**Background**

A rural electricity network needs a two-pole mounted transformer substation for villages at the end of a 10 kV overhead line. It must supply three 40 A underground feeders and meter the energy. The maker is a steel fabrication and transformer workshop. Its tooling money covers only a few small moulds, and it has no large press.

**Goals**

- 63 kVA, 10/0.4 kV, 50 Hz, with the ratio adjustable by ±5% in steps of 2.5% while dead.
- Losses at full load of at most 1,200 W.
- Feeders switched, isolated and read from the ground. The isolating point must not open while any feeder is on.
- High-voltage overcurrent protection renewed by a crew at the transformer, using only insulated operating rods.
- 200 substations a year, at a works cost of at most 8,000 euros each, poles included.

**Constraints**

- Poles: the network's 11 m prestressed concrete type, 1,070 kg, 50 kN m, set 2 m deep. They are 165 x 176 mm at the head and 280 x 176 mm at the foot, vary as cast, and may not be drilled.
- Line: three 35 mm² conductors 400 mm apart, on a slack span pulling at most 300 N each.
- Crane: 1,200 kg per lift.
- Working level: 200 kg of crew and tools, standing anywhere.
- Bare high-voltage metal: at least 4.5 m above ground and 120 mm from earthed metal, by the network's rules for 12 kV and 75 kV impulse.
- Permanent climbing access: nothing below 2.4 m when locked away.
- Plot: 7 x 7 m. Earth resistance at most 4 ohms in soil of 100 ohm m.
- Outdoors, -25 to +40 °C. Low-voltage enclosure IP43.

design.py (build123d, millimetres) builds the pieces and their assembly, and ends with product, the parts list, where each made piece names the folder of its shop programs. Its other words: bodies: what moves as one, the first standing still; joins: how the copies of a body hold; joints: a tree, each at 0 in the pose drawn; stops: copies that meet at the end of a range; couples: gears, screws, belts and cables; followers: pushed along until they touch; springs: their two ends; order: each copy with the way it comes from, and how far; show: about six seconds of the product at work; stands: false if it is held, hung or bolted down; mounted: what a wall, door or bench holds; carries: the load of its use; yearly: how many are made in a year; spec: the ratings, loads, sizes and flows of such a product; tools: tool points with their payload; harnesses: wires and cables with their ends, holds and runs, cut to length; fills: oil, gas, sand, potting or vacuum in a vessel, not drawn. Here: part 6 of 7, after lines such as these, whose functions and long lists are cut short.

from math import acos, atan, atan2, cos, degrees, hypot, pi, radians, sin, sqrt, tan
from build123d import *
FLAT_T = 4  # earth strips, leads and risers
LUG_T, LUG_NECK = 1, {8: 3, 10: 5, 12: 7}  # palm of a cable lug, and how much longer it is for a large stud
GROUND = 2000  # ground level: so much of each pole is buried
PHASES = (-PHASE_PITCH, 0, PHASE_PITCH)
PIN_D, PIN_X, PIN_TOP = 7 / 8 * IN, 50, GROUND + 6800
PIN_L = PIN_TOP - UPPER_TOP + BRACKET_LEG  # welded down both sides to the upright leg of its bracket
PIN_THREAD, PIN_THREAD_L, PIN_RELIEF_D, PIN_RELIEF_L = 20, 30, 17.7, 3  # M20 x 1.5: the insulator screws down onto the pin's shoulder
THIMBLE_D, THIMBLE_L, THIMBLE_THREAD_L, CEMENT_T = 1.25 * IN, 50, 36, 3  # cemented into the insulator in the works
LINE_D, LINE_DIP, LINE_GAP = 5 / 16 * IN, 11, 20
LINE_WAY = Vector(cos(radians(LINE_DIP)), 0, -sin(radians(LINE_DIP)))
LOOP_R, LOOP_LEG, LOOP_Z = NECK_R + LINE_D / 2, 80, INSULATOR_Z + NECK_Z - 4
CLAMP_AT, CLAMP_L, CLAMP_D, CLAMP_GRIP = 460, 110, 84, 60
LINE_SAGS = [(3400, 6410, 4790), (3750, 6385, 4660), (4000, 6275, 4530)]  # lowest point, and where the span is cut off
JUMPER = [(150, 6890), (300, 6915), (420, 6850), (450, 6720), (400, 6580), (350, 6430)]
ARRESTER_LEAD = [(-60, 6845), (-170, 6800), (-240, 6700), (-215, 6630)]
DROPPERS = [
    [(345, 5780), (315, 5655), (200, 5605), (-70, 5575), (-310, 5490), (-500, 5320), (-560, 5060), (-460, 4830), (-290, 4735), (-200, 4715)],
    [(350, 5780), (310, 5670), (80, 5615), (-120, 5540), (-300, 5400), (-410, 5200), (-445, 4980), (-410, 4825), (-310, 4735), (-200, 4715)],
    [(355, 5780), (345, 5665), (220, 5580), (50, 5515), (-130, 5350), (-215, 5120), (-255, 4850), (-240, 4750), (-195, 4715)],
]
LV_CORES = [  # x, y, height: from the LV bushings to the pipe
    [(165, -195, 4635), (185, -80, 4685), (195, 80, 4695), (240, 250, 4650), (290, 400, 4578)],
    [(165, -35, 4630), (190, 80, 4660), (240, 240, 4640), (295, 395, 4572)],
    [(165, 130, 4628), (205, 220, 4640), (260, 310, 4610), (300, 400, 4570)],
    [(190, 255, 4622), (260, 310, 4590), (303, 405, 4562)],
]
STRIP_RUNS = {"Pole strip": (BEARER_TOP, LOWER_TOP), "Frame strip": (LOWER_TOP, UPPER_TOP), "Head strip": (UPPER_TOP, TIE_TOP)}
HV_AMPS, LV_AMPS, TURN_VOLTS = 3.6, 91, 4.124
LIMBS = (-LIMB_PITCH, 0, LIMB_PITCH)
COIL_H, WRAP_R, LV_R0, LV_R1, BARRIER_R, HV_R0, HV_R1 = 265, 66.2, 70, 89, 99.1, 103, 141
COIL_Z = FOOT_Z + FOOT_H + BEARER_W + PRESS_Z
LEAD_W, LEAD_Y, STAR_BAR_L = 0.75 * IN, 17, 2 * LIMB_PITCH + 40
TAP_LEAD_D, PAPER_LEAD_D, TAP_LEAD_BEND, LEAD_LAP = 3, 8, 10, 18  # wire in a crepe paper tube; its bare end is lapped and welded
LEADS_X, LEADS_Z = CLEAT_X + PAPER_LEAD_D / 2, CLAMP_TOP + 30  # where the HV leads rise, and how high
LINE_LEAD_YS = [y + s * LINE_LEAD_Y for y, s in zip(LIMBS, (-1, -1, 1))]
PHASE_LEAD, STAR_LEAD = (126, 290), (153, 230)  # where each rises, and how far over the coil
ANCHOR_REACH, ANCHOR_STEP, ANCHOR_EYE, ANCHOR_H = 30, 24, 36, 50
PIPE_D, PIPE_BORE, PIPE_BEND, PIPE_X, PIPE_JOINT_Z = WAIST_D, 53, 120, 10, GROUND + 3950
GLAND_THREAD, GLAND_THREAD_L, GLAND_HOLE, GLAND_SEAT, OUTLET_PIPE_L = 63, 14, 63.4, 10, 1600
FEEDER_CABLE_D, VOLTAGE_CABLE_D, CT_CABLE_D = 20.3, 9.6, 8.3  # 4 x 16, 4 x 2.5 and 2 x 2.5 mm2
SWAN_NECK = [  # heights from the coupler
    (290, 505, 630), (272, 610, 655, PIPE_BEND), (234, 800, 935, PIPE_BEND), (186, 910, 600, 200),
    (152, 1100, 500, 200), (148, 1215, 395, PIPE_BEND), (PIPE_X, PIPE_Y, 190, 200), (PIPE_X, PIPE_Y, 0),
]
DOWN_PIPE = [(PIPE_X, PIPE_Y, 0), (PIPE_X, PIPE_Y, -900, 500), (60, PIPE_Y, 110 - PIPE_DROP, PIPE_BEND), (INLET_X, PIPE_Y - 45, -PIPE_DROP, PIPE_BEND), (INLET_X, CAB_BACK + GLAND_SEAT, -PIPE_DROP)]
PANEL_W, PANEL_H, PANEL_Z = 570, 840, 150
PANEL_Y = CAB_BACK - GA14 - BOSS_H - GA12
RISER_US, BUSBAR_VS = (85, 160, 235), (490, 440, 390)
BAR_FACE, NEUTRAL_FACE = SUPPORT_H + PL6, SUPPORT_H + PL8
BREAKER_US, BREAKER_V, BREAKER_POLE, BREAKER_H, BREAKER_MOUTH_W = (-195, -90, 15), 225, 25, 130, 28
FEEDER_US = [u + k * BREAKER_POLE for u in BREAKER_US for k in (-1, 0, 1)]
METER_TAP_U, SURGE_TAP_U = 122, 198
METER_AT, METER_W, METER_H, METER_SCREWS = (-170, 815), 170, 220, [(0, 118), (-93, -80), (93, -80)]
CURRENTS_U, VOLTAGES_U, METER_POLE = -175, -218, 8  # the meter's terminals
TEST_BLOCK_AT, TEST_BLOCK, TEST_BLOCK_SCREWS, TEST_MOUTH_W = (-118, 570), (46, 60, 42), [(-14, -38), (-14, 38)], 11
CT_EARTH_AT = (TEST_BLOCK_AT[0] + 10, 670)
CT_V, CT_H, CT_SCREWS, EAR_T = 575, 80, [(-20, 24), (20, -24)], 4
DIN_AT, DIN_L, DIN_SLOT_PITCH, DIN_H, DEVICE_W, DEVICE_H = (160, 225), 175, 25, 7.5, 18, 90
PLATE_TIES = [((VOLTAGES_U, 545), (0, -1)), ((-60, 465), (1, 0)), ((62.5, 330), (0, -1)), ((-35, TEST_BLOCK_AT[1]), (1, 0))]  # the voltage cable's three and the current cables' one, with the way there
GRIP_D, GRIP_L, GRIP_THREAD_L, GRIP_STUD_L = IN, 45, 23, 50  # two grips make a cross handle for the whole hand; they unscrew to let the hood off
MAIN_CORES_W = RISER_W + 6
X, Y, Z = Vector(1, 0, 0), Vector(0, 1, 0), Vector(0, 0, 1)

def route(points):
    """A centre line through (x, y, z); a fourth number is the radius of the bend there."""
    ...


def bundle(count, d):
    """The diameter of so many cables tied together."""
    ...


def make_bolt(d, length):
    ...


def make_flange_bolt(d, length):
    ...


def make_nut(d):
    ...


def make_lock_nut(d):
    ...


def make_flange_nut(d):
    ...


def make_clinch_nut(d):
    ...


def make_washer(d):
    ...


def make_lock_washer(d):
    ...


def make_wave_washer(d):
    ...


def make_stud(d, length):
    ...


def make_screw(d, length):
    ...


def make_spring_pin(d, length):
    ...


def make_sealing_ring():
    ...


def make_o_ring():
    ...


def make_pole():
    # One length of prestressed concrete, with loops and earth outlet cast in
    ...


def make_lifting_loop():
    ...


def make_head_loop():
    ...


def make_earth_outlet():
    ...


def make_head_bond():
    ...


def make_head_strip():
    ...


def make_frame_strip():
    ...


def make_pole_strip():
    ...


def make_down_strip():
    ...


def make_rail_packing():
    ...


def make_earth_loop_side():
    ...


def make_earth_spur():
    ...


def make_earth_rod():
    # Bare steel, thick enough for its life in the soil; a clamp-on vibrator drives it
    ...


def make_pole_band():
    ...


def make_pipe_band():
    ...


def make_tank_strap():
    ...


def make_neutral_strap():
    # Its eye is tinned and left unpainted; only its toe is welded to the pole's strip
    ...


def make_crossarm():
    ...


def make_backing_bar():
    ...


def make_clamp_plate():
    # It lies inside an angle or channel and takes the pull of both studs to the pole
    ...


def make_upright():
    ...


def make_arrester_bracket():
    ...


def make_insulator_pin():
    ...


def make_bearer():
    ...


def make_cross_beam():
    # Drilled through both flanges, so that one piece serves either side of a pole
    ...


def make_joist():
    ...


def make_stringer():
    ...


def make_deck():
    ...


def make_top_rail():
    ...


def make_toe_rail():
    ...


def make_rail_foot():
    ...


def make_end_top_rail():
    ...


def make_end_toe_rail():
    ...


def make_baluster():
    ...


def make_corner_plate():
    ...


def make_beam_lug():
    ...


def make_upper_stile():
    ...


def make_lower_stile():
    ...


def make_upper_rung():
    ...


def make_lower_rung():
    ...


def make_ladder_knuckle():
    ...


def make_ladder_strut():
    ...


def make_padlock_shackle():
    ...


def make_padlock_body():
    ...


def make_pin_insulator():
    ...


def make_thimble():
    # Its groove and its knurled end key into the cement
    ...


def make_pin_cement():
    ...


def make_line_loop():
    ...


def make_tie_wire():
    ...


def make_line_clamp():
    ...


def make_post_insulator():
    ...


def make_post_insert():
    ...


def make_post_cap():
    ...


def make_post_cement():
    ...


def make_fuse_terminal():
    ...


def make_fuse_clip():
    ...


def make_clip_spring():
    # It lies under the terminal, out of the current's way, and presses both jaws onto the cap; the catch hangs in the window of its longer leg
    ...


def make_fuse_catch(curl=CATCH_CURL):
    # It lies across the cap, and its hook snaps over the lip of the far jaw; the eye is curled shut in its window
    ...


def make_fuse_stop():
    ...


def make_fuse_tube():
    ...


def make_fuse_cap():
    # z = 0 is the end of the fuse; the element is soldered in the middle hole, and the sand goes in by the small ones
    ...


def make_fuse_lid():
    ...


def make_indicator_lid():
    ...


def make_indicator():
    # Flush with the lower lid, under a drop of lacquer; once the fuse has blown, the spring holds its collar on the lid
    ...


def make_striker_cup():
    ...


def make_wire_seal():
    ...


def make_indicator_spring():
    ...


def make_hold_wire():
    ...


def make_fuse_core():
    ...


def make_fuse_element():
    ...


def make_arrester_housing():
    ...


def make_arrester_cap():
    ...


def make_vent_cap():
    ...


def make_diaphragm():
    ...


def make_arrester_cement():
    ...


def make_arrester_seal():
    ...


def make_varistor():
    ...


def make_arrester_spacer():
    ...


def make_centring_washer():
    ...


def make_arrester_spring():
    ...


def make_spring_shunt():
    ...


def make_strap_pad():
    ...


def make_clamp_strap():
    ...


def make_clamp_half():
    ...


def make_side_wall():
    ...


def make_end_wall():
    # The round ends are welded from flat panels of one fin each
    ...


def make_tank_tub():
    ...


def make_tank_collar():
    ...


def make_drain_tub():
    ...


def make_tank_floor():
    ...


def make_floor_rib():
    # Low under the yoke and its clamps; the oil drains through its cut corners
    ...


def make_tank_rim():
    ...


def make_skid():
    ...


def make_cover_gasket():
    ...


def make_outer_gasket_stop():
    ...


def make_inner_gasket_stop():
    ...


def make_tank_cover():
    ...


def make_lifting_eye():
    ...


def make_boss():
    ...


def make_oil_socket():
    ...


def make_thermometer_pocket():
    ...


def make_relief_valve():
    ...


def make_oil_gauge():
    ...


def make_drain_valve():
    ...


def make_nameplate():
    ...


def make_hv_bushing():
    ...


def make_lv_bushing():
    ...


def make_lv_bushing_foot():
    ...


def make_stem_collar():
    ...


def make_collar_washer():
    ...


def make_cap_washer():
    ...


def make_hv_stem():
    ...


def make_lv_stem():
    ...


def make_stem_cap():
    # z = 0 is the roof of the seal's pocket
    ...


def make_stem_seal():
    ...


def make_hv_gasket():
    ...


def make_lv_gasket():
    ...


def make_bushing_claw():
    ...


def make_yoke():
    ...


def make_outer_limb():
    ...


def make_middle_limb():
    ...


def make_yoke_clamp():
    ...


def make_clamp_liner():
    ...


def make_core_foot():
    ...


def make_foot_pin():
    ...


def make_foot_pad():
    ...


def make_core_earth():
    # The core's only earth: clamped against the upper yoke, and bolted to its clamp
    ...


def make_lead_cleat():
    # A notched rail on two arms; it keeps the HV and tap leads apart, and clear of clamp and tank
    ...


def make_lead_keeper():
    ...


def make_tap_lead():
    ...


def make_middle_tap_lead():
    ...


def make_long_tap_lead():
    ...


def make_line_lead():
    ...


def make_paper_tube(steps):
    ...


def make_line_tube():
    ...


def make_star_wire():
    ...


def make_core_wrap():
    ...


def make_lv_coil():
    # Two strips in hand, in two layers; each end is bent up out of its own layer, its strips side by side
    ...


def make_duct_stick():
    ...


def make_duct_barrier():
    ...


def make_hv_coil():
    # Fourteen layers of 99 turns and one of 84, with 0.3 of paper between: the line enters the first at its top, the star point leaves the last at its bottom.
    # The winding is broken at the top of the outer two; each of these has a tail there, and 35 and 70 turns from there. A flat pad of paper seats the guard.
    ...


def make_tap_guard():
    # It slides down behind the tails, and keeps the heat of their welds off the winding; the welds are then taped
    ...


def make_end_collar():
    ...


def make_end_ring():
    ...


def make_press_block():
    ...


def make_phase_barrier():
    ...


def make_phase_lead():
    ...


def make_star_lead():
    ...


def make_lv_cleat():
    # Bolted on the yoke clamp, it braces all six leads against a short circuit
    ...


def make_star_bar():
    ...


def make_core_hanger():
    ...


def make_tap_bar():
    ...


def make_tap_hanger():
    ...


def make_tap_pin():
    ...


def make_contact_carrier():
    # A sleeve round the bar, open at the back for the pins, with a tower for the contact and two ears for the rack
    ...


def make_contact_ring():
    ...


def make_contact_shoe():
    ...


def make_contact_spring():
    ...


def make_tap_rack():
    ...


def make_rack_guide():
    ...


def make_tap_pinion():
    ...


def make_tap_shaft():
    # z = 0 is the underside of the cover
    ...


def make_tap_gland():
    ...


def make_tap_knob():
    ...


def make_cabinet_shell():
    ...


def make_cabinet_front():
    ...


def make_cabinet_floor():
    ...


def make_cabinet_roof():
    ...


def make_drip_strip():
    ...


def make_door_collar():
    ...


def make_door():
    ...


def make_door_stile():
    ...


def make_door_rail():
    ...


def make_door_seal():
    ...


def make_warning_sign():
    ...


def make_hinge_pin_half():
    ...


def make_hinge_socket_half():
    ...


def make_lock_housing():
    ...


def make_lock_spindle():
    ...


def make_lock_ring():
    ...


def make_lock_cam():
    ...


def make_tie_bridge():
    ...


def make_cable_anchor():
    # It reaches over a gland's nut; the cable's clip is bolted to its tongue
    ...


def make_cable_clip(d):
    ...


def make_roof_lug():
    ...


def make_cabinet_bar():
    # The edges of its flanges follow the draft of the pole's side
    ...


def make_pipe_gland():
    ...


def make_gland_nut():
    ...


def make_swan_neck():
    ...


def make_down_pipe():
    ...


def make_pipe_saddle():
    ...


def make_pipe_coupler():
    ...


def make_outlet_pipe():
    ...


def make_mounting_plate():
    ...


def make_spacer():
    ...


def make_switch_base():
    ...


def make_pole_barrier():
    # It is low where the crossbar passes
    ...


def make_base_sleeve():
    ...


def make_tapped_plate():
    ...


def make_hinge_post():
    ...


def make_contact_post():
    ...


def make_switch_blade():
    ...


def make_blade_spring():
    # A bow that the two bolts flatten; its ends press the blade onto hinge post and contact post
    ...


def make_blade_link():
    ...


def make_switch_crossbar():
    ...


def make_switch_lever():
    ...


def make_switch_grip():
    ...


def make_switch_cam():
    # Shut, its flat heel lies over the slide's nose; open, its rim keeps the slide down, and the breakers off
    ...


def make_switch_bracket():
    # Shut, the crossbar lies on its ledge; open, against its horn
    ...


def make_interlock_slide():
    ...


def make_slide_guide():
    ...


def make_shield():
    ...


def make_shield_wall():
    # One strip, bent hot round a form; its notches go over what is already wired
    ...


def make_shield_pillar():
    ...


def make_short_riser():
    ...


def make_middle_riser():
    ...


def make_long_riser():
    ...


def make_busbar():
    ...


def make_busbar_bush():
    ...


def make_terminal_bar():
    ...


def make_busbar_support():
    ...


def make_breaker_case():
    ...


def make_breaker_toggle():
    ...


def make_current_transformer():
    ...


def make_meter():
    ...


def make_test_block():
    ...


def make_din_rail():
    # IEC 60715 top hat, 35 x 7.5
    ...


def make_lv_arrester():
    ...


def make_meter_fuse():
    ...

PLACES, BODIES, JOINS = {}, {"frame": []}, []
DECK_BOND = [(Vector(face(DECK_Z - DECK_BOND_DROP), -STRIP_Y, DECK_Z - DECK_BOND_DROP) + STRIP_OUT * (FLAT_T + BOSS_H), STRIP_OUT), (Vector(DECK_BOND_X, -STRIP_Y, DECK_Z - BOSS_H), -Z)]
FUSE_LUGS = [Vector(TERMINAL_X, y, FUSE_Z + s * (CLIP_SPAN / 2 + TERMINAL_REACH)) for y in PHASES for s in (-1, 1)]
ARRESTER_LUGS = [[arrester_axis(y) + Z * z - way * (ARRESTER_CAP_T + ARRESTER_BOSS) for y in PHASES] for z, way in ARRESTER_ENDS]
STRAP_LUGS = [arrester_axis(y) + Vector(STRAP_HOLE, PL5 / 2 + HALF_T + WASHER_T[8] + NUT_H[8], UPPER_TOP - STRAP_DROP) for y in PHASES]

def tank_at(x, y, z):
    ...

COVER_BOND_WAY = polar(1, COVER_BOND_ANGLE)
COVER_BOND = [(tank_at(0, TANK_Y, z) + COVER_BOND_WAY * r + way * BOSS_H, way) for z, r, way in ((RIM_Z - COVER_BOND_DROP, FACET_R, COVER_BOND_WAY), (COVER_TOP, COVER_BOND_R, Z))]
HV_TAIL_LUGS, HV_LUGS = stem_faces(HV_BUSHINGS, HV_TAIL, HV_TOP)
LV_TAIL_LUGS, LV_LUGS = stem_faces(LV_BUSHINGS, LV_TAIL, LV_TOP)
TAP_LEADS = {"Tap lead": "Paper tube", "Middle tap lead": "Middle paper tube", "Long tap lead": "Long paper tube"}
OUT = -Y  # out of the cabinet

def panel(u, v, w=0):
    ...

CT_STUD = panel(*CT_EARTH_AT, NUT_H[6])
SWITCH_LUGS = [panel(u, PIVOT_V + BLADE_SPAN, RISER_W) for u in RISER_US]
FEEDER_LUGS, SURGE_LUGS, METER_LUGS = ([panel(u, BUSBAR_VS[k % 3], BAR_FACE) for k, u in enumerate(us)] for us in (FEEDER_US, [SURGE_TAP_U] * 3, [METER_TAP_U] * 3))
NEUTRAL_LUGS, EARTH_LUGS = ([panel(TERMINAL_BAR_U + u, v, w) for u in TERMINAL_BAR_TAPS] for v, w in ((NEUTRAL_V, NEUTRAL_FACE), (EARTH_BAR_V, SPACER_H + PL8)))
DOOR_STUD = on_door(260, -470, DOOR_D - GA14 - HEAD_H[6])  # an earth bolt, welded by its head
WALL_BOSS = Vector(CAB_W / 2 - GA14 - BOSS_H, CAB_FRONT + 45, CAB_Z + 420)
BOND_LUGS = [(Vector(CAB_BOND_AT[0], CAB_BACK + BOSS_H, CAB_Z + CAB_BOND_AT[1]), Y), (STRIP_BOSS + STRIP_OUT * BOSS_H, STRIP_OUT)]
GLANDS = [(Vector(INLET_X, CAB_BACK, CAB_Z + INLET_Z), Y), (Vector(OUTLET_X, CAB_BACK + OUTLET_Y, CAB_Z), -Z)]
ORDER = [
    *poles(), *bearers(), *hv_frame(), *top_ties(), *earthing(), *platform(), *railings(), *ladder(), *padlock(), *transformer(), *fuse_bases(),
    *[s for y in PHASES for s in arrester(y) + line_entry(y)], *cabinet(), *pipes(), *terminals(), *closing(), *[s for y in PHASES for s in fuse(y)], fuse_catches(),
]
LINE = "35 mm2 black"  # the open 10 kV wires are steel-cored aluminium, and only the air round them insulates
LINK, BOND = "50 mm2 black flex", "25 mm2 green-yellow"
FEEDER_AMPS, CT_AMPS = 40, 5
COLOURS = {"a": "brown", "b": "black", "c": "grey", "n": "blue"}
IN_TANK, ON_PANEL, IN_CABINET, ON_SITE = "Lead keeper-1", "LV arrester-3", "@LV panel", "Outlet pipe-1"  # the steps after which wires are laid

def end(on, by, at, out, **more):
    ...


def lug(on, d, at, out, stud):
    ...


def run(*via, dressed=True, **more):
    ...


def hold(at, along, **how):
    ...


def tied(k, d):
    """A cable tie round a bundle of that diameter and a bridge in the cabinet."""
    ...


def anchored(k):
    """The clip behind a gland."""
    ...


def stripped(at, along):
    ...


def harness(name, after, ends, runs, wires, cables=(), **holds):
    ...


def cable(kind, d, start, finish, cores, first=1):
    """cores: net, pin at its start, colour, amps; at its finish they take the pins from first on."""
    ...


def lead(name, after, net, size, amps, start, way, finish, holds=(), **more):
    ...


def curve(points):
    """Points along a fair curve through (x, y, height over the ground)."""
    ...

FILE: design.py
def hv_wiring(k, phase):
    y = PHASES[k]

    def aloft(points, to_y=y):
        return curve([(x, y + (to_y - y) * (n + 1) / len(points), z) for n, (x, z) in enumerate(points)])

    neck, (low_x, low_z, reach) = Vector(PIN_X, y, LOOP_Z), LINE_SAGS[k]
    tip = neck + LINE_WAY * (CLAMP_AT + CLAMP_L)
    xs = [tip.X + (reach - tip.X) * n / 20 for n in range(1, 21)]
    span = [Vector(x, y, GROUND + low_z + (tip.Z - GROUND - low_z) * ((x - low_x) / (tip.X - low_x)) ** 2) for x in xs]
    clamp = end("Line clamp", "screw", tip, LINE_WAY)
    # Jumper and arrester lead are held to the loop by bolted clamps
    front, back = end("Line loop", "weld", neck - Y * (LOOP_R + LINE_D / 2), Vector(3, -1, 1)), end("Line loop", "weld", neck - X * (LOOP_R + LINE_D / 2), -X)
    low, high = (lug("Fuse terminal", 8, at, Z * s, X) for at, s in zip(FUSE_LUGS[2 * k:], (-1, 1)))
    foot, head = (lugs[k] for lugs in ARRESTER_LUGS)
    return [
        lead(f"Line {phase}", ON_SITE, phase, LINE, HV_AMPS, clamp, span[:-1], {"by": "open", "at": span[-1], "out": -X}),
        lead(f"Jumper {phase}", ON_SITE, phase, LINE, HV_AMPS, front, aloft(JUMPER), high),
        lead(f"Arrester lead {phase}", ON_SITE, phase, LINE, 0, back, aloft(ARRESTER_LEAD, head.Y), lug("Arrester cap", 8, head, -X, Z)),
        lead(f"Arrester earth {phase}", ON_SITE, "PE", LINE, 0, lug("Vent cap", 8, foot, Y, -Z), [foot + Y * 80, foot + Vector(50, 80, 75)], lug("Bolt M8x30", 8, STRAP_LUGS[k], -Z, Y)),
        lead(f"Dropper {phase}", ON_SITE, f"{phase}1", LINE, HV_AMPS, low, aloft(DROPPERS[k], HV_LUGS[k].Y), lug("HV stem", 12, HV_LUGS[k], -X, Z)),
    ]


def hv_lead(k, phase):
    """A flexible tail from the line lead, where that leaves the cleat, to its bushing."""
    start, tail = tank_at(LEADS_X, LINE_LEAD_YS[k], LEADS_Z), HV_TAIL_LUGS[k]
    out = Y if start.Y > tail.Y else -Y
    # A taped bimetal sleeve joins the copper tail to the aluminium lead
    ends = {"a": end("Line lead", "weld", start, Z), "b": lug("HV stem", 12, tail, out, -Z)}
    way = run("a", Vector(start.X, start.Y, tail.Z), tail + out * 50, "b", dressed=False)
    return harness(f"HV lead {phase}", IN_TANK, ends, [way], [], [cable("1x4 paper-insulated lead", PAPER_LEAD_D, "a", "b", [(f"{phase}1", "1", "brown", HV_AMPS)])])


def lv_links():
    # Bimetal lugs join the copper links to the aluminium leads
    top = COIL_Z + COIL_H / 2
    starts = [end("Phase lead", "weld", tank_at(PHASE_LEAD[0], y + LEAD_Y - LEAD_W / 2, top + PHASE_LEAD[1] - 10), -Y) for y in LIMBS]
    starts.append(end("Star bar", "weld", tank_at(STAR_LEAD[0] + FLAT_T, STAR_BAR_L / 2 - LEAD_Y, top + STAR_LEAD[1] - LEAD_W / 2), Y))
    return [
        lead(f"LV link {net}", IN_TANK, net, LINK, LV_AMPS, start, [start["at"] + start["out"] * reach, tail + out * 70 - Z * 10], lug("LV stem", 12, tail, out, -Z))
        for net, start, reach, tail, out in zip(COLOURS, starts, (55, 110, 55, 55), LV_TAIL_LUGS, (-Y, -Y, Y, Y))
    ]


def main_cable():
    """Four flexible single cores, 11.6 across; above the pipe they lie in black shrink sleeves.

    They are drawn in without their lugs, one length of pipe at a time: the clip-on coupler is the draw point."""
    bends = [edge for points in (SWAN_NECK, DOWN_PIPE) for edge in route(points).order_edges().filter_by(GeomType.CIRCLE)]
    pipe = [edge @ (n / 4) + Z * PIPE_JOINT_Z for edge in bends for n in range(5)]
    into, inlet = route(SWAN_NECK) % 0, GLANDS[0][0] + OUT * (ANCHOR_H + 20)
    ends = {net: lug("LV stem", 12, at, way, Z) | {"fitted_in_place": True} for net, at, way in zip(COLOURS, LV_LUGS, [X + Y] * 3 + [X])}
    ends |= {f"{net}2": lug("Contact post", 8, at, Z, OUT) | {"on": f"Contact post-{k}", "fitted_in_place": True} for k, (net, at) in enumerate(zip(COLOURS, SWITCH_LUGS), 1)}
    ends["n2"] = lug("Terminal bar", 8, NEUTRAL_LUGS[5], Z, OUT)
    runs = [run(net, *curve(way), "top", cover="shrink") for net, way in zip(COLOURS, LV_CORES)]
    runs.append(run("top", *pipe, "anchor", dressed=False, cover="ties"))
    runs += [run("anchor", inlet, Vector((inlet.X + at.X) / 2, at.Y - 55, inlet.Z - 25), panel(at.X, PANEL_H + 15, MAIN_CORES_W), f"{net}2", dressed=False) for net, at in zip(COLOURS, SWITCH_LUGS)]
    runs.append(run("anchor", inlet, inlet + Vector(70, -60), panel(320, 880, 70), "upper tie", "lower tie", panel(315, 200, 80), NEUTRAL_LUGS[5] + Vector(25, -12, 60), "n2", dressed=False))
    wires = [[net, f"{net}.1", f"{net}2.1", f"50 mm2 {colour} flex", LV_AMPS * (net != "n")] for net, colour in COLOURS.items()]
    holds = {"anchor": anchored(0), "upper tie": tied(4, 12), "lower tie": tied(3, 12)}
    holds["top"] = hold(route(SWAN_NECK) @ 0 + Z * PIPE_JOINT_Z - into * 30, into)
    return harness("Main cable", ON_SITE, ends, runs, wires, **holds)


def breaker_end(u, side, **more):
    return end("Breaker case", "ferrule", panel(u, BREAKER_V + side * BREAKER_H / 2, BREAKER_MOUTH_W), Z * side, **more)


def device_end(name, u, side, **more):
    return end(name, "ferrule", panel(u, DIN_AT[1] + side * DEVICE_H / 2, BREAKER_MOUTH_W), Z * side, **more)


def panel_wiring():
    def over_bars(u, v):
        return [panel(u, v - 45, BAR_FACE + 12), panel(u, 360, BAR_FACE + 12), panel(u, 320, BREAKER_MOUTH_W)][2 * (v == BUSBAR_VS[-1]):]

    wires = []
    for k, (u, at) in enumerate(zip(FEEDER_US, FEEDER_LUGS)):
        net = "abc"[k % 3]
        wires.append(lead(f"Feeder link {k // 3 + 1}{net}", ON_PANEL, f"bus {net}", f"16 mm2 {COLOURS[net]}", FEEDER_AMPS, lug("Busbar", 6, at, -Z, OUT), over_bars(u, BUSBAR_VS[k % 3]), breaker_end(u, 1)))
    for name, device, lugs, size in (("Surge lead", "LV arrester", SURGE_LUGS, 16), ("Meter lead", "Meter fuse", METER_LUGS, 6)):
        for net, at, v, side in zip(COLOURS, lugs, BUSBAR_VS, (-1, 1, 0)):
            u, start = at.X + side * DEVICE_W, lug("Busbar", 6, at, X * side - Z, OUT)
            wires.append(lead(f"{name} {net}", ON_PANEL, f"bus {net}", f"{size} mm2 {COLOURS[net]}", 0, start, over_bars(u, v), device_end(device, u, 1)))
    ends = {"a": device_end("LV arrester", SURGE_TAP_U, -1, row=X, pitch=DEVICE_W), "b": lug("Terminal bar", 8, EARTH_LUGS[4], Z, OUT)}
    wires.append(harness("Surge earth", ON_PANEL, ends, [run("a", EARTH_LUGS[4] + Z * 65, "b")], [["PE", f"a.{n}", "b.1", "16 mm2 green-yellow", 0] for n in (1, 2, 3)]))
    neutral, earth = (lug("Terminal bar", 8, at, Z, OUT) for at in (NEUTRAL_LUGS[4], EARTH_LUGS[3]))
    return [*wires, lead("Neutral link", ON_PANEL, "n>PE", BOND, 0, neutral, [neutral["at"] + Z * 75, earth["at"] + Z * 125], earth)]


def meter_end(u):
    return end("Meter", "ferrule", panel(u, METER_AT[1] - METER_H / 2, 30), -Z, row=X, pitch=METER_POLE)


def test_block_end(side):
    return end("Test block", "ferrule", panel(*TEST_BLOCK_AT, TEST_MOUTH_W) + X * (side * TEST_BLOCK[0] / 2), X * side, row=Z, pitch=METER_POLE)


def plate_tie(k, d):
    at, (a, b) = PLATE_TIES[k]
    return hold(panel(*at, d / 2), X * a + Z * b, tie="Mounting plate-1")


def meter_currents():
    """The secondaries reach the meter through the test block, which shorts them while the meter is changed, and earths S2."""
    ends, tie, cables, links, w = {"t": test_block_end(1)}, plate_tie(3, bundle(3, CT_CABLE_D)), [], [], 140
    fork = panel(36, TEST_BLOCK_AT[1] - 25, 95)
    runs = [run("t", "tie", Vector(fork.X, tie["at"].Y, tie["at"].Z - 10), "fork", dressed=False)]
    for k, (net, u) in enumerate(zip(COLOURS, RISER_US)):
        ends[net] = end("Current transformer", "ferrule", panel(u, CT_V, CT_H), OUT, row=X, pitch=20)
        runs.append(run("fork", Vector(fork.X, PANEL_Y - w, fork.Z), panel(u, CT_V, w), net, dressed=False))
        cores = [(f"CT {net} S1", "1", "white", CT_AMPS), ("CT S2", "2", "black", CT_AMPS)]
        cables.append(cable("2x2.5 control cable", CT_CABLE_D, net, "t", cores, 2 * k + 1))
        links += [[core, f"t.{n}", f"m.{n}", f"2.5 mm2 {colour}", amps] for n, (core, _, colour, amps) in enumerate(cores, 2 * k + 1)]
    onward = {"t": test_block_end(-1), "m": meter_end(CURRENTS_U)}
    star = end("Test block", "ferrule", panel(CT_EARTH_AT[0], TEST_BLOCK_AT[1] + TEST_BLOCK[1] / 2, TEST_MOUTH_W), Z)
    return [
        harness("Meter currents", ON_PANEL, ends, runs, [], cables, tie=tie, fork=hold(fork, OUT)),
        harness("Meter links", ON_PANEL, onward, [run("t", panel(CURRENTS_U, TEST_BLOCK_AT[1], TEST_MOUTH_W), "m", dressed=False, cover="spiral")], links),
        lead("CT earth", IN_CABINET, "CT S2>PE", "2.5 mm2 green-yellow", 0, star, [], lug("Bolt M6x20", 6, CT_STUD, -Z, OUT), dressed=False),
    ]


def meter_voltages():
    """The cable lies on the mounting plate, behind the busbars."""
    top, across, down = (plate_tie(k, VOLTAGE_CABLE_D) for k in range(3))
    u, y, z = down["at"].X, across["at"].Y, across["at"].Z
    ends = {"m": meter_end(VOLTAGES_U), "jacket": stripped(panel(u, 170, 8), -Z), "n": lug("Terminal bar", 8, NEUTRAL_LUGS[3], Z, OUT)}
    ends["f"] = device_end("Meter fuse", METER_TAP_U, -1, row=X, pitch=DEVICE_W)
    runs = [
        run("m", "top", Vector(VOLTAGES_U, y, z), "across", Vector(u, y, z), "down", "jacket", dressed=False),
        run("jacket", panel(u, 140, 8), panel(METER_TAP_U, 140, BREAKER_MOUTH_W), "f"), run("jacket", panel(u, 140, 8), NEUTRAL_LUGS[3] + Z * 45, "n"),
    ]
    cores = [(net, str(pin), colour, 0) for pin, (net, colour) in enumerate(zip(("meter a", "meter b", "meter c", "n"), COLOURS.values()), 1)]
    wires = [[net, tip, f"jacket.{pin}", f"2.5 mm2 {colour}", amps] for (net, pin, colour, amps), tip in zip(cores, ("f.1", "f.2", "f.3", "n.1"))]
    return harness("Meter voltages", ON_PANEL, ends, runs, wires, [cable("4x2.5 control cable", VOLTAGE_CABLE_D, "jacket", "m", cores)], top=top, across=across, down=down)


def outgoing_feeders():
    """Three cables rise in the outlet pipe and run along the back wall; each jacket ends under its breaker."""
    outlet, holds = GLANDS[1][0], {"anchor": anchored(1), "near": tied(0, bundle(3, FEEDER_CABLE_D)), "far": tied(1, bundle(2, FEEDER_CABLE_D))}
    ends = {"out": {"by": "open", "at": outlet - Z * OUTLET_PIPE_L, "out": Z}}
    runs, wires, cables = [run("out", "anchor", "near", "far", dressed=False)], [], []
    for k, (u, at, tie) in enumerate(zip(BREAKER_US, NEUTRAL_LUGS, ("far", "far", "near")), 1):
        jacket = stripped(panel(u + 35, -2, 42), Vector(-3, -1, 1))
        fan = jacket["at"] + jacket["along"] * 12
        ends |= {f"j{k}": jacket, f"f{k}": breaker_end(u, -1, row=X, pitch=BREAKER_POLE), f"n{k}": lug("Terminal bar", 8, at, -Z, OUT)}
        runs += [run(tie, f"j{k}", dressed=False), run(f"j{k}", fan, panel(u, 100, 110), panel(u, 125, 70), f"f{k}"), run(f"j{k}", fan, f"n{k}", dressed=False)]
        cores = [*[(f"feeder {k}{net}", pin, COLOURS[net], LV_AMPS / 3) for pin, net in zip("123", COLOURS)], ("n", "4", COLOURS["n"], 0)]
        wires += [[net, f"n{k}.1" if net == "n" else f"f{k}.{pin}", f"j{k}.{pin}", f"16 mm2 {colour}", amps] for net, pin, colour, amps in cores]
        cables.append(cable("4x16 power cable", FEEDER_CABLE_D, f"j{k}", "out", cores, 4 * k - 3))
    return harness("Outgoing feeders", ON_SITE, ends, runs, wires, cables, **holds)


def cabinet_earth():
    wall = [lug("Boss", 10, WALL_BOSS - X * (k * LUG_T), out, -X) for k, out in enumerate((Y, -Z))]
    back, strip = (lug("Boss", 10, at, out, way) for (at, way), out in zip(BOND_LUGS, (Z, -Z)))
    way = [panel(205, 15, 40), panel(319, 15, 60), "tie", Vector(330, PANEL_Y - 110, WALL_BOSS.Z)]
    return [
        lead("Cabinet earth", IN_CABINET, "PE", BOND, 0, lug("Terminal bar", 8, EARTH_LUGS[5], Vector(3, 0, -2), OUT), way, wall[0], {"tie": tied(2, 9)}),
        lead("Cabinet bond", ON_SITE, "PE", BOND, 0, back, [back["at"] + Z * 70, strip["at"] - Z * 90], strip),
        lead("Door earth", "@door", "PE", "6 mm2 green-yellow flex", 0, wall[1], [], lug("Bolt M6x16", 6, DOOR_STUD, Z, -OUT), dressed=False),
    ]


def steel_bonds():
    (collar, _), (lid, _) = COVER_BOND
    out, along = COVER_BOND_WAY, Z.cross(COVER_BOND_WAY)
    way = [collar + along * 50 + out * 12, collar + along * 62 + out * 55 + Z * 15, lid + out * 105 + along * 50 + Z * 10]
    strip, deck = (lug("Boss", 10, at, toward, stud) for (at, stud), toward in zip(DECK_BOND, (Z, -X)))
    return [
        lead("Cover bond", "@active part", "PE", f"{BOND} flex", 0, lug("Boss", 10, collar, along, out), way, lug("Boss", 10, lid, 2 * out + along, Z), dressed=False),
        lead("Deck bond", ON_SITE, "PE", BOND, 0, strip, [Vector(strip["at"].X, strip["at"].Y, deck["at"].Z)], deck),
    ]


HARNESSES = [
    *[wire for k, phase in enumerate("ABC") for wire in (*hv_wiring(k, phase), hv_lead(k, phase))],
    *lv_links(), main_cable(), *panel_wiring(), *meter_currents(), meter_voltages(), outgoing_feeders(), *cabinet_earth(), *steel_bonds(),
]


def copies(name, piece):
    return [place * piece for place in PLACES[name]]


if __name__ == "__main__":
    assembly = Compound(children=[
        *copies("Lifting loop", make_lifting_loop()),  # Lifting loop
        *copies("Head loop", make_head_loop()),  # Head loop
        *copies("Earth outlet", make_earth_outlet()),  # Earth outlet
        *copies("Pole", make_pole()),  # Pole
        *copies("Bearer", make_bearer()),  # Bearer
        *copies("Clamp plate", make_clamp_plate()),  # Clamp plate
        *copies("Stud M16x320", make_stud(16, 320)),  # Stud M16x320
        *copies("Flange nut M16", make_flange_nut(16)),  # Flange nut M16
        *copies("Crossarm", make_crossarm()),  # Crossarm
        *copies("Upright", make_upright()),  # Upright
        *copies("Arrester bracket", make_arrester_bracket()),  # Arrester bracket
        *copies("Insulator pin", make_insulator_pin()),  # Insulator pin
        *copies("Backing bar", make_backing_bar()),  # Backing bar
        *copies("Head bond", make_head_bond()),  # Head bond
        *copies("Down strip", make_down_strip()),  # Down strip
        *copies("Boss", make_boss()),  # Boss
        *copies("Pole strip", make_pole_strip()),  # Pole strip
        *copies("Tank strap", make_tank_strap()),  # Tank strap
        *copies("Frame strip", make_frame_strip()),  # Frame strip
        *copies("Head strip", make_head_strip()),  # Head strip
        *copies("Flange bolt M10x25", make_flange_bolt(10, 25)),  # Flange bolt M10x25
        *copies("Flange nut M10", make_flange_nut(10)),  # Flange nut M10
        *copies("Earth loop side", make_earth_loop_side()),  # Earth loop side
        *copies("Earth spur", make_earth_spur()),  # Earth spur
        *copies("Earth rod", make_earth_rod()),  # Earth rod
        *copies("Pole band", make_pole_band()),  # Pole band
        *copies("Cross beam", make_cross_beam()),  # Cross beam
        *copies("Beam lug", make_beam_lug()),  # Beam lug
        *copies("Bolt M12x25", make_bolt(12, 25)),  # Bolt M12x25
        *copies("Flange bolt M12x25", make_flange_bolt(12, 25)),  # Flange bolt M12x25
        *copies("Flange nut M12", make_flange_nut(12)),  # Flange nut M12
        *copies("Deck", make_deck()),  # Deck
        *copies("Joist", make_joist()),  # Joist
        *copies("Stringer", make_stringer()),  # Stringer
        *copies("End toe rail", make_end_toe_rail()),  # End toe rail
        *copies("End top rail", make_end_top_rail()),  # End top rail
        *copies("Baluster", make_baluster()),  # Baluster
        *copies("Rail packing", make_rail_packing()),  # Rail packing
        *copies("Toe rail", make_toe_rail()),  # Toe rail
        *copies("Top rail", make_top_rail()),  # Top rail
        *copies("Rail foot", make_rail_foot()),  # Rail foot
        *copies("Flange bolt M10x30", make_flange_bolt(10, 30)),  # Flange bolt M10x30
        *copies("Flange bolt M10x40", make_flange_bolt(10, 40)),  # Flange bolt M10x40
        *copies("Corner plate", make_corner_plate()),  # Corner plate
        *copies("Bolt M8x20", make_bolt(8, 20)),  # Bolt M8x20
        *copies("Washer M8", make_washer(8)),  # Washer M8
        *copies("Nut M8", make_nut(8)),  # Nut M8
        *copies("Upper stile", make_upper_stile()),  # Upper stile
        *copies("Upper rung", make_upper_rung()),  # Upper rung
        *copies("Ladder knuckle", make_ladder_knuckle()),  # Ladder knuckle
        *copies("Ladder strut", make_ladder_strut()),  # Ladder strut
        *copies("Lower stile", make_lower_stile()),  # Lower stile
        *copies("Lower rung", make_lower_rung()),  # Lower rung
        *copies("Bolt M10x25", make_bolt(10, 25)),  # Bolt M10x25
        *copies("Lock nut M10", make_lock_nut(10)),  # Lock nut M10
        *copies("Padlock shackle", make_padlock_shackle()),  # Padlock shackle
        *copies("Padlock body", make_padlock_body()),  # Padlock body
        *copies("Tank floor", make_tank_floor()),  # Tank floor
        *copies("Floor rib", make_floor_rib()),  # Floor rib
        *copies("Skid", make_skid()),  # Skid
        *copies("Drain tub", make_drain_tub()),  # Drain tub
        *copies("Tank tub", make_tank_tub()),  # Tank tub
        *copies("End wall", make_end_wall()),  # End wall
        *copies("Side wall", make_side_wall()),  # Side wall
        *copies("Tank collar", make_tank_collar()),  # Tank collar
        *copies("Tank rim", make_tank_rim()),  # Tank rim
        *copies("Outer gasket stop", make_outer_gasket_stop()),  # Outer gasket stop
        *copies("Inner gasket stop", make_inner_gasket_stop()),  # Inner gasket stop
        *copies("Oil socket", make_oil_socket()),  # Oil socket
        *copies("Nameplate", make_nameplate()),  # Nameplate
        *copies("Sealing ring", make_sealing_ring()),  # Sealing ring
        *copies("Drain valve", make_drain_valve()),  # Drain valve
        *copies("Cover gasket", make_cover_gasket()),  # Cover gasket
        *copies("Yoke", make_yoke()),  # Yoke
        *copies("Outer limb", make_outer_limb()),  # Outer limb
        *copies("Middle limb", make_middle_limb()),  # Middle limb
        *copies("Clamp liner", make_clamp_liner()),  # Clamp liner
        *copies("Yoke clamp", make_yoke_clamp()),  # Yoke clamp
        *copies("Stud M12x180", make_stud(12, 180)),  # Stud M12x180
        *copies("Core foot", make_core_foot()),  # Core foot
        *copies("Foot pin", make_foot_pin()),  # Foot pin
        *copies("Foot pad", make_foot_pad()),  # Foot pad
        *copies("Washer M10", make_washer(10)),  # Washer M10
        *copies("Bolt M10x35", make_bolt(10, 35)),  # Bolt M10x35
        *copies("LV coil", make_lv_coil()),  # LV coil
        *copies("Duct barrier", make_duct_barrier()),  # Duct barrier
        *copies("HV coil", make_hv_coil()),  # HV coil
        *copies("Tap guard", make_tap_guard()),  # Tap guard
        *copies("Phase lead", make_phase_lead()),  # Phase lead
        *copies("Star lead", make_star_lead()),  # Star lead
        *copies("Core wrap", make_core_wrap()),  # Core wrap
        *copies("Duct stick", make_duct_stick()),  # Duct stick
        *copies("End ring", make_end_ring()),  # End ring
        *copies("End collar", make_end_collar()),  # End collar
        *copies("Line lead", make_line_lead()),  # Line lead
        *copies("Line tube", make_line_tube()),  # Line tube
        *copies("Press block", make_press_block()),  # Press block
        *copies("Phase barrier", make_phase_barrier()),  # Phase barrier
        *copies("Star bar", make_star_bar()),  # Star bar
        *copies("Core earth", make_core_earth()),  # Core earth
        *copies("Lead cleat", make_lead_cleat()),  # Lead cleat
        *copies("LV cleat", make_lv_cleat()),  # LV cleat
        *copies("Stud M12x540", make_stud(12, 540)),  # Stud M12x540
        *copies("Tank cover", make_tank_cover()),  # Tank cover
        *copies("Lifting eye", make_lifting_eye()),  # Lifting eye
        *copies("Stud M10x45", make_stud(10, 45)),  # Stud M10x45
        *copies("Thermometer pocket", make_thermometer_pocket()),  # Thermometer pocket
        *copies("Tap gland", make_tap_gland()),  # Tap gland
        *copies("Core hanger", make_core_hanger()),  # Core hanger
        *copies("Tap hanger", make_tap_hanger()),  # Tap hanger
        *copies("Rack guide", make_rack_guide()),  # Rack guide
        *copies("Tap bar", make_tap_bar()),  # Tap bar
        *copies("Tap pin", make_tap_pin()),  # Tap pin
        *copies("Contact carrier", make_contact_carrier()),  # Contact carrier
        *copies("Contact ring", make_contact_ring()),  # Contact ring
        *copies("Contact shoe", make_contact_shoe()),  # Contact shoe
        *copies("Contact spring", make_contact_spring()),  # Contact spring
        *copies("Tap rack", make_tap_rack()),  # Tap rack
        *copies("Bolt M5x20", make_bolt(5, 20)),  # Bolt M5x20
        *copies("Lock nut M5", make_lock_nut(5)),  # Lock nut M5
        *copies("Tap shaft", make_tap_shaft()),  # Tap shaft
        *copies("O ring", make_o_ring()),  # O ring
        *copies("Tap pinion", make_tap_pinion()),  # Tap pinion
        *copies("Tap knob", make_tap_knob()),  # Tap knob
        *copies("Spring pin 4x24", make_spring_pin(4, 24)),  # Spring pin 4x24
        *copies("Spring pin 4x40", make_spring_pin(4, 40)),  # Spring pin 4x40
        *copies("Spring pin 5x10", make_spring_pin(5, 10)),  # Spring pin 5x10
        *copies("Bolt M6x16", make_bolt(6, 16)),  # Bolt M6x16
        *copies("Bolt M8x30", make_bolt(8, 30)),  # Bolt M8x30
        *copies("Lock nut M8", make_lock_nut(8)),  # Lock nut M8
        *copies("HV gasket", make_hv_gasket()),  # HV gasket
        *copies("HV bushing", make_hv_bushing()),  # HV bushing
        *copies("HV stem", make_hv_stem()),  # HV stem
        *copies("Stem collar", make_stem_collar()),  # Stem collar
        *copies("Stem seal", make_stem_seal()),  # Stem seal
        *copies("Collar washer", make_collar_washer()),  # Collar washer
        *copies("Cap washer", make_cap_washer()),  # Cap washer
        *copies("Stem cap", make_stem_cap()),  # Stem cap
        *copies("Brass nut M12", make_nut(12)),  # Brass nut M12
        *copies("Brass washer M12", make_washer(12)),  # Brass washer M12
        *copies("Bushing claw", make_bushing_claw()),  # Bushing claw
        *copies("LV gasket", make_lv_gasket()),  # LV gasket
        *copies("LV bushing", make_lv_bushing()),  # LV bushing
        *copies("LV bushing foot", make_lv_bushing_foot()),  # LV bushing foot
        *copies("LV stem", make_lv_stem()),  # LV stem
        *copies("Relief valve", make_relief_valve()),  # Relief valve
        *copies("Oil gauge", make_oil_gauge()),  # Oil gauge
        *copies("Washer M12", make_washer(12)),  # Washer M12
        *copies("Bolt M12x20", make_bolt(12, 20)),  # Bolt M12x20
        *copies("Tap lead", make_tap_lead()),  # Tap lead
        *copies("Middle tap lead", make_middle_tap_lead()),  # Middle tap lead
        *copies("Long tap lead", make_long_tap_lead()),  # Long tap lead
        *copies("Paper tube", make_paper_tube(0)),  # Paper tube
        *copies("Middle paper tube", make_paper_tube(1)),  # Middle paper tube
        *copies("Long paper tube", make_paper_tube(2)),  # Long paper tube
        *copies("Lead keeper", make_lead_keeper()),  # Lead keeper
        *copies("Star wire", make_star_wire()),  # Star wire
        *copies("Lock washer M12", make_lock_washer(12)),  # Lock washer M12
        *copies("Flange bolt M10x20", make_flange_bolt(10, 20)),  # Flange bolt M10x20
        *copies("Neutral strap", make_neutral_strap()),  # Neutral strap
        *copies("Post insulator", make_post_insulator()),  # Post insulator
        *copies("Post cement", make_post_cement()),  # Post cement
        *copies("Post insert", make_post_insert()),  # Post insert
        *copies("Post cap", make_post_cap()),  # Post cap
        *copies("Clip spring", make_clip_spring()),  # Clip spring
        *copies("Fuse terminal", make_fuse_terminal()),  # Fuse terminal
        *copies("Fuse clip", make_fuse_clip()),  # Fuse clip
        *copies("Fuse stop", make_fuse_stop()),  # Fuse stop
        *copies("Bolt M10x30", make_bolt(10, 30)),  # Bolt M10x30
        *copies("Lock washer M10", make_lock_washer(10)),  # Lock washer M10
        *copies("Arrester cap", make_arrester_cap()),  # Arrester cap
        *copies("Vent cap", make_vent_cap()),  # Vent cap
        *copies("Diaphragm", make_diaphragm()),  # Diaphragm
        *copies("Arrester seal", make_arrester_seal()),  # Arrester seal
        *copies("Arrester cement", make_arrester_cement()),  # Arrester cement
        *copies("Arrester housing", make_arrester_housing()),  # Arrester housing
        *copies("Varistor", make_varistor()),  # Varistor
        *copies("Arrester spacer", make_arrester_spacer()),  # Arrester spacer
        *copies("Centring washer", make_centring_washer()),  # Centring washer
        *copies("Arrester spring", make_arrester_spring()),  # Arrester spring
        *copies("Spring shunt", make_spring_shunt()),  # Spring shunt
        *copies("Strap pad", make_strap_pad()),  # Strap pad
        *copies("Clamp strap", make_clamp_strap()),  # Clamp strap
        *copies("Clamp half", make_clamp_half()),  # Clamp half
        *copies("Pin insulator", make_pin_insulator()),  # Pin insulator
        *copies("Pin cement", make_pin_cement()),  # Pin cement
        *copies("Thimble", make_thimble()),  # Thimble
        *copies("Line loop", make_line_loop()),  # Line loop
        *copies("Tie wire", make_tie_wire()),  # Tie wire
        *copies("Line clamp", make_line_clamp()),  # Line clamp
        *copies("Cabinet shell", make_cabinet_shell()),  # Cabinet shell
        *copies("Cabinet floor", make_cabinet_floor()),  # Cabinet floor
        *copies("Cabinet roof", make_cabinet_roof()),  # Cabinet roof
        *copies("Cabinet front", make_cabinet_front()),  # Cabinet front
        *copies("Drip strip", make_drip_strip()),  # Drip strip
        *copies("Door collar", make_door_collar()),  # Door collar
        *copies("Hinge pin half", make_hinge_pin_half()),  # Hinge pin half
        *copies("Tie bridge", make_tie_bridge()),  # Tie bridge

        *copies("Cable anchor", make_cable_anchor()),  # Cable anchor
        *copies("Roof lug", make_roof_lug()),  # Roof lug
        *copies("Bolt M10x16", make_bolt(10, 16)),  # Bolt M10x16
        *copies("Pipe gland", make_pipe_gland()),  # Pipe gland
        *copies("Gland nut", make_gland_nut()),  # Gland nut
        *copies("Cable clip 28", make_cable_clip(28)),  # Cable clip 28
        *copies("Bolt M6x12", make_bolt(6, 12)),  # Bolt M6x12
        *copies("Washer M6", make_washer(6)),  # Washer M6
        *copies("Nut M6", make_nut(6)),  # Nut M6
        *copies("Cable clip 42", make_cable_clip(42)),  # Cable clip 42
        *copies("Mounting plate", make_mounting_plate()),  # Mounting plate
        *copies("Clinch nut M4", make_clinch_nut(4)),  # Clinch nut M4
        *copies("Clinch nut M6", make_clinch_nut(6)),  # Clinch nut M6
        *copies("Spacer", make_spacer()),  # Spacer
        *copies("Switch base", make_switch_base()),  # Switch base
        *copies("Base sleeve", make_base_sleeve()),  # Base sleeve
        *copies("Hinge post", make_hinge_post()),  # Hinge post
        *copies("Contact post", make_contact_post()),  # Contact post
        *copies("Tapped plate", make_tapped_plate()),  # Tapped plate
        *copies("Bolt M6x25", make_bolt(6, 25)),  # Bolt M6x25
        *copies("Short riser", make_short_riser()),  # Short riser
        *copies("Middle riser", make_middle_riser()),  # Middle riser
        *copies("Long riser", make_long_riser()),  # Long riser
        *copies("Bolt M8x35", make_bolt(8, 35)),  # Bolt M8x35
        *copies("Lock washer M8", make_lock_washer(8)),  # Lock washer M8
        *copies("Switch crossbar", make_switch_crossbar()),  # Switch crossbar
        *copies("Blade link", make_blade_link()),  # Blade link
        *copies("Switch lever", make_switch_lever()),  # Switch lever
        *copies("Switch grip", make_switch_grip()),  # Switch grip
        *copies("Stud M8x50", make_stud(8, GRIP_STUD_L)),  # Stud M8x50
        *copies("Switch cam", make_switch_cam()),  # Switch cam
        *copies("Switch bracket", make_switch_bracket()),  # Switch bracket
        *copies("Pole barrier", make_pole_barrier()),  # Pole barrier
        *copies("Interlock slide", make_interlock_slide()),  # Interlock slide
        *copies("Slide guide", make_slide_guide()),  # Slide guide
        *copies("Flange bolt M6x16", make_flange_bolt(6, 16)),  # Flange bolt M6x16
        *copies("Switch blade", make_switch_blade()),  # Switch blade
        *copies("Blade spring", make_blade_spring()),  # Blade spring
        *copies("Bolt M5x25", make_bolt(5, 25)),  # Bolt M5x25
        *copies("Bolt M8x25", make_bolt(8, 25)),  # Bolt M8x25
        *copies("Wave washer M8", make_wave_washer(8)),  # Wave washer M8
        *copies("Screw M6x50", make_screw(6, 50)),  # Screw M6x50
        *copies("Current transformer", make_current_transformer()),  # Current transformer
        *copies("Meter", make_meter()),  # Meter
        *copies("Test block", make_test_block()),  # Test block
        *copies("Screw M4x10", make_screw(4, 10)),  # Screw M4x10
        *copies("Busbar support", make_busbar_support()),  # Busbar support
        *copies("Shield pillar", make_shield_pillar()),  # Shield pillar
        *copies("Busbar", make_busbar()),  # Busbar
        *copies("Terminal bar", make_terminal_bar()),  # Terminal bar
        *copies("Busbar bush", make_busbar_bush()),  # Busbar bush
        *copies("Bolt M6x20", make_bolt(6, 20)),  # Bolt M6x20
        *copies("Lock washer M6", make_lock_washer(6)),  # Lock washer M6
        *copies("Bolt M6x45", make_bolt(6, 45)),  # Bolt M6x45
        *copies("Breaker toggle", make_breaker_toggle()),  # Breaker toggle
        *copies("Breaker case", make_breaker_case()),  # Breaker case
        *copies("Screw M4x30", make_screw(4, 30)),  # Screw M4x30
        *copies("DIN rail", make_din_rail()),  # DIN rail
        *copies("Meter fuse", make_meter_fuse()),  # Meter fuse
        *copies("LV arrester", make_lv_arrester()),  # LV arrester
        *copies("Screw M4x8", make_screw(4, 8)),  # Screw M4x8
        *copies("Cabinet bar", make_cabinet_bar()),  # Cabinet bar
        *copies("Stud M12x300", make_stud(12, 300)),  # Stud M12x300
        *copies("Down pipe", make_down_pipe()),  # Down pipe
        *copies("Outlet pipe", make_outlet_pipe()),  # Outlet pipe
        *copies("Pipe coupler", make_pipe_coupler()),  # Pipe coupler
        *copies("Swan neck", make_swan_neck()),  # Swan neck
        *copies("Pipe saddle", make_pipe_saddle()),  # Pipe saddle
        *copies("Pipe band", make_pipe_band()),  # Pipe band
        *copies("Bolt M8x16", make_bolt(8, 16)),  # Bolt M8x16
        *copies("Bolt M8x12", make_bolt(8, 12)),  # Bolt M8x12
        *copies("Shield", make_shield()),  # Shield
        *copies("Shield wall", make_shield_wall()),  # Shield wall
        *copies("Door", make_door()),  # Door
        *copies("Hinge socket half", make_hinge_socket_half()),  # Hinge socket half
        *copies("Door seal", make_door_seal()),  # Door seal
        *copies("Warning sign", make_warning_sign()),  # Warning sign
        *copies("Door stile", make_door_stile()),  # Door stile
        *copies("Door rail", make_door_rail()),  # Door rail
        *copies("Lock housing", make_lock_housing()),  # Lock housing
        *copies("Lock spindle", make_lock_spindle()),  # Lock spindle
        *copies("Lock ring", make_lock_ring()),  # Lock ring
        *copies("Lock cam", make_lock_cam()),  # Lock cam
        *copies("Fuse cap", make_fuse_cap()),  # Fuse cap
        *copies("Fuse core", make_fuse_core()),  # Fuse core
        *copies("Fuse element", make_fuse_element()),  # Fuse element
        *copies("Fuse tube", make_fuse_tube()),  # Fuse tube
        *copies("Fuse lid", make_fuse_lid()),  # Fuse lid
        *copies("Indicator lid", make_indicator_lid()),  # Indicator lid
        *copies("Indicator", make_indicator()),  # Indicator
        *copies("Indicator spring", make_indicator_spring()),  # Indicator spring
        *copies("Hold wire", make_hold_wire()),  # Hold wire
        *copies("Striker cup", make_striker_cup()),  # Striker cup
        *copies("Wire seal", make_wire_seal()),  # Wire seal
        *copies("Fuse catch", make_fuse_catch()),  # Fuse catch
    ])

# ---------------------------------------------------------------- product

STEEL, SHEET = "mild steel S235", "steel DC01"
BLUE, NAVY, CABINET_BLUE, TANK_GREY, BLACK, ZINC = "#17307f paint", "#161a38 paint", "#12468f paint", "#2c2b31 paint", "#241c1e paint", "zinc steel"


def made(material, finish, *names, **more):
    return {name: {"folder": name.lower().replace(" ", "_"), "material": material, "finish": finish, **more} for name in names}


def bought(what, material, finish, grams, **more):
    return {"bought": what, "material": material, "finish": finish, "grams": grams, **more}


def thread(male, d, z0, z1, pitch=1.5):
    return [{"male": male, "d": d, "pitch": pitch, "from": [0, 0, z0], "to": [0, 0, z1]}]


STANDARDS = {"Bolt": "ISO4017", "Screw": "ISO7045", "Stud": "ROD", "Nut": "ISO4032", "Lock nut": "ISO7040", "Clinch nut": "CLINCH", "Washer": "ISO7089", "Wave washer": "DIN137"}
BREAKER, HINGE, LOCK = "moulded-case circuit breaker, 3 poles, 400 V 40 A 10 kA, with extended handle", "weld-on lift-off hinge 14 x 80", "quarter-turn lock M22, triangular key"
POLE, PADLOCK = "prestressed concrete pole SV110-5, 11 m, 50 kN m", "weatherproof padlock 40, shackle 6"

PIECES = {
    **made(STEEL, "steel", "Core hanger", "Foot pin", "Tap hanger", "Rack guide", "Floor rib", "Earth loop side", "Earth spur", "Earth rod"),
    **made(STEEL, ZINC, "Fuse stop", "Post insert", "Spacer", "Base sleeve", "Tapped plate", "Pipe saddle", "Switch bracket", "Slide guide"),
    **made("structural steel S355", ZINC, "Lock cam"),
    **made(STEEL, BLACK, *STRIP_RUNS, "Down strip", "Tank strap", "Neutral strap", "Head bond"),
    **made(STEEL, NAVY, "Crossarm", "Rail packing"),
    **made("structural steel S355", NAVY, "Arrester bracket", "Backing bar", "Clamp plate", "Cabinet bar"),
    **made(STEEL, BLUE, "Upright", "Joist", "Stringer", "Deck", "Top rail", "End top rail", "Corner plate"),
    **made(STEEL, BLUE, "Beam lug", "Upper stile", "Lower stile", "Ladder knuckle", "Ladder strut"),
    **made("structural steel S355", BLUE, "Bearer", "Cross beam", "Toe rail", "End toe rail", "Baluster", "Rail foot"),
    **made("structural steel S355", BLUE, "Insulator pin", threads=thread(True, PIN_THREAD, PIN_L, PIN_L - PIN_THREAD_L)),
    **made(STEEL, ZINC, "Thimble", threads=thread(False, PIN_THREAD, 0, THIMBLE_THREAD_L)),
    **made("structural steel S355", "#6f7890 paint", "Upper rung", "Lower rung"),
    **made("porcelain", "#2e1c1a glaze", "Pin insulator", "HV bushing", "LV bushing", "LV bushing foot"),
    **made("porcelain", "#c9c2b2 glaze", "Post insulator", "Fuse tube"),
    **made("porcelain", "#b4b4ba glaze", "Arrester housing"),
    **made("cement", "grey cement", "Pin cement", "Post cement", "Arrester cement"),
    **made("aluminium 6061-T6", "aluminium", "Post cap", "Arrester cap", "Vent cap", "Arrester spacer", "Tap knob"),
    **made("aluminium 6063-T6", "aluminium", "Bushing claw"),
    **made("aluminium 1350", "aluminium", "Line loop", "Tie wire", "Phase lead", "Star lead", "Star bar", *TAP_LEADS, "Line lead", "Star wire"),
    **made("copper ETP", "copper", "Fuse cap", "Fuse lid", "Indicator lid", "Fuse terminal", "Spring shunt"),
    **made("copper ETP", "copper", "Short riser", "Middle riser", "Long riser", "Busbar", "Busbar bush", "Terminal bar", "Core earth"),
    **made("copper ETP", "silver", "Hinge post", "Contact post", "Switch blade", "Contact ring", "Tap pin"),
    **made("stainless steel 304", "stainless steel", "Clamp strap", flexible=True),
    **made("phosphor bronze", "tin", "Fuse clip", flexible=True),
    **made("stainless spring steel 301", "stainless steel", "Clip spring", "Blade spring"),
    **made("stainless spring steel 301", "stainless steel", "Fuse catch", set=True),
    **made("ceramic C410", "white ceramic", "Fuse core"),
    **made("fine silver", "silver", "Fuse element", flexible=True),
    **made("spring steel", "steel", "Arrester spring", "Contact spring", "Indicator spring"),
    **made("nichrome", "stainless steel", "Hold wire", set=True),
    **made("silicone", "red rubber", "Wire seal"),
    **made("rubber EPDM", "black rubber", "Arrester seal", "Centring washer"),
    **made("rubber NBR", "black rubber", "Cover gasket", "HV gasket", "LV gasket", "Stem seal", "Foot pad"),
    **made("vulcanised fibre", "#8a3a2a paper", "Collar washer", "Cap washer"),
    **made(STEEL, TANK_GREY, "Side wall", "End wall"),
    **made(STEEL, TANK_GREY, "Tank floor", "Tank tub", "Drain tub", "Tank collar", "Tank rim", "Tank cover", "Skid", "Lifting eye", "Oil socket", "Thermometer pocket", "Tap gland"),
    **made(STEEL, TANK_GREY, "Outer gasket stop", "Inner gasket stop"),
    **made("stainless steel 304", "stainless steel", "Nameplate", "Boss", "Clamp half"),
    **made("brass C360", "brass", "HV stem", "LV stem", "Stem collar", "Stem cap", "Tap shaft", "Indicator", "Striker cup"),
    **made("grain-oriented electrical steel", "steel", "Yoke", "Outer limb", "Middle limb"),
    **made(STEEL, "#8c2323 paint", "Yoke clamp"),
    **made("aluminium winding", "#d9c9a8 paper", "LV coil"),
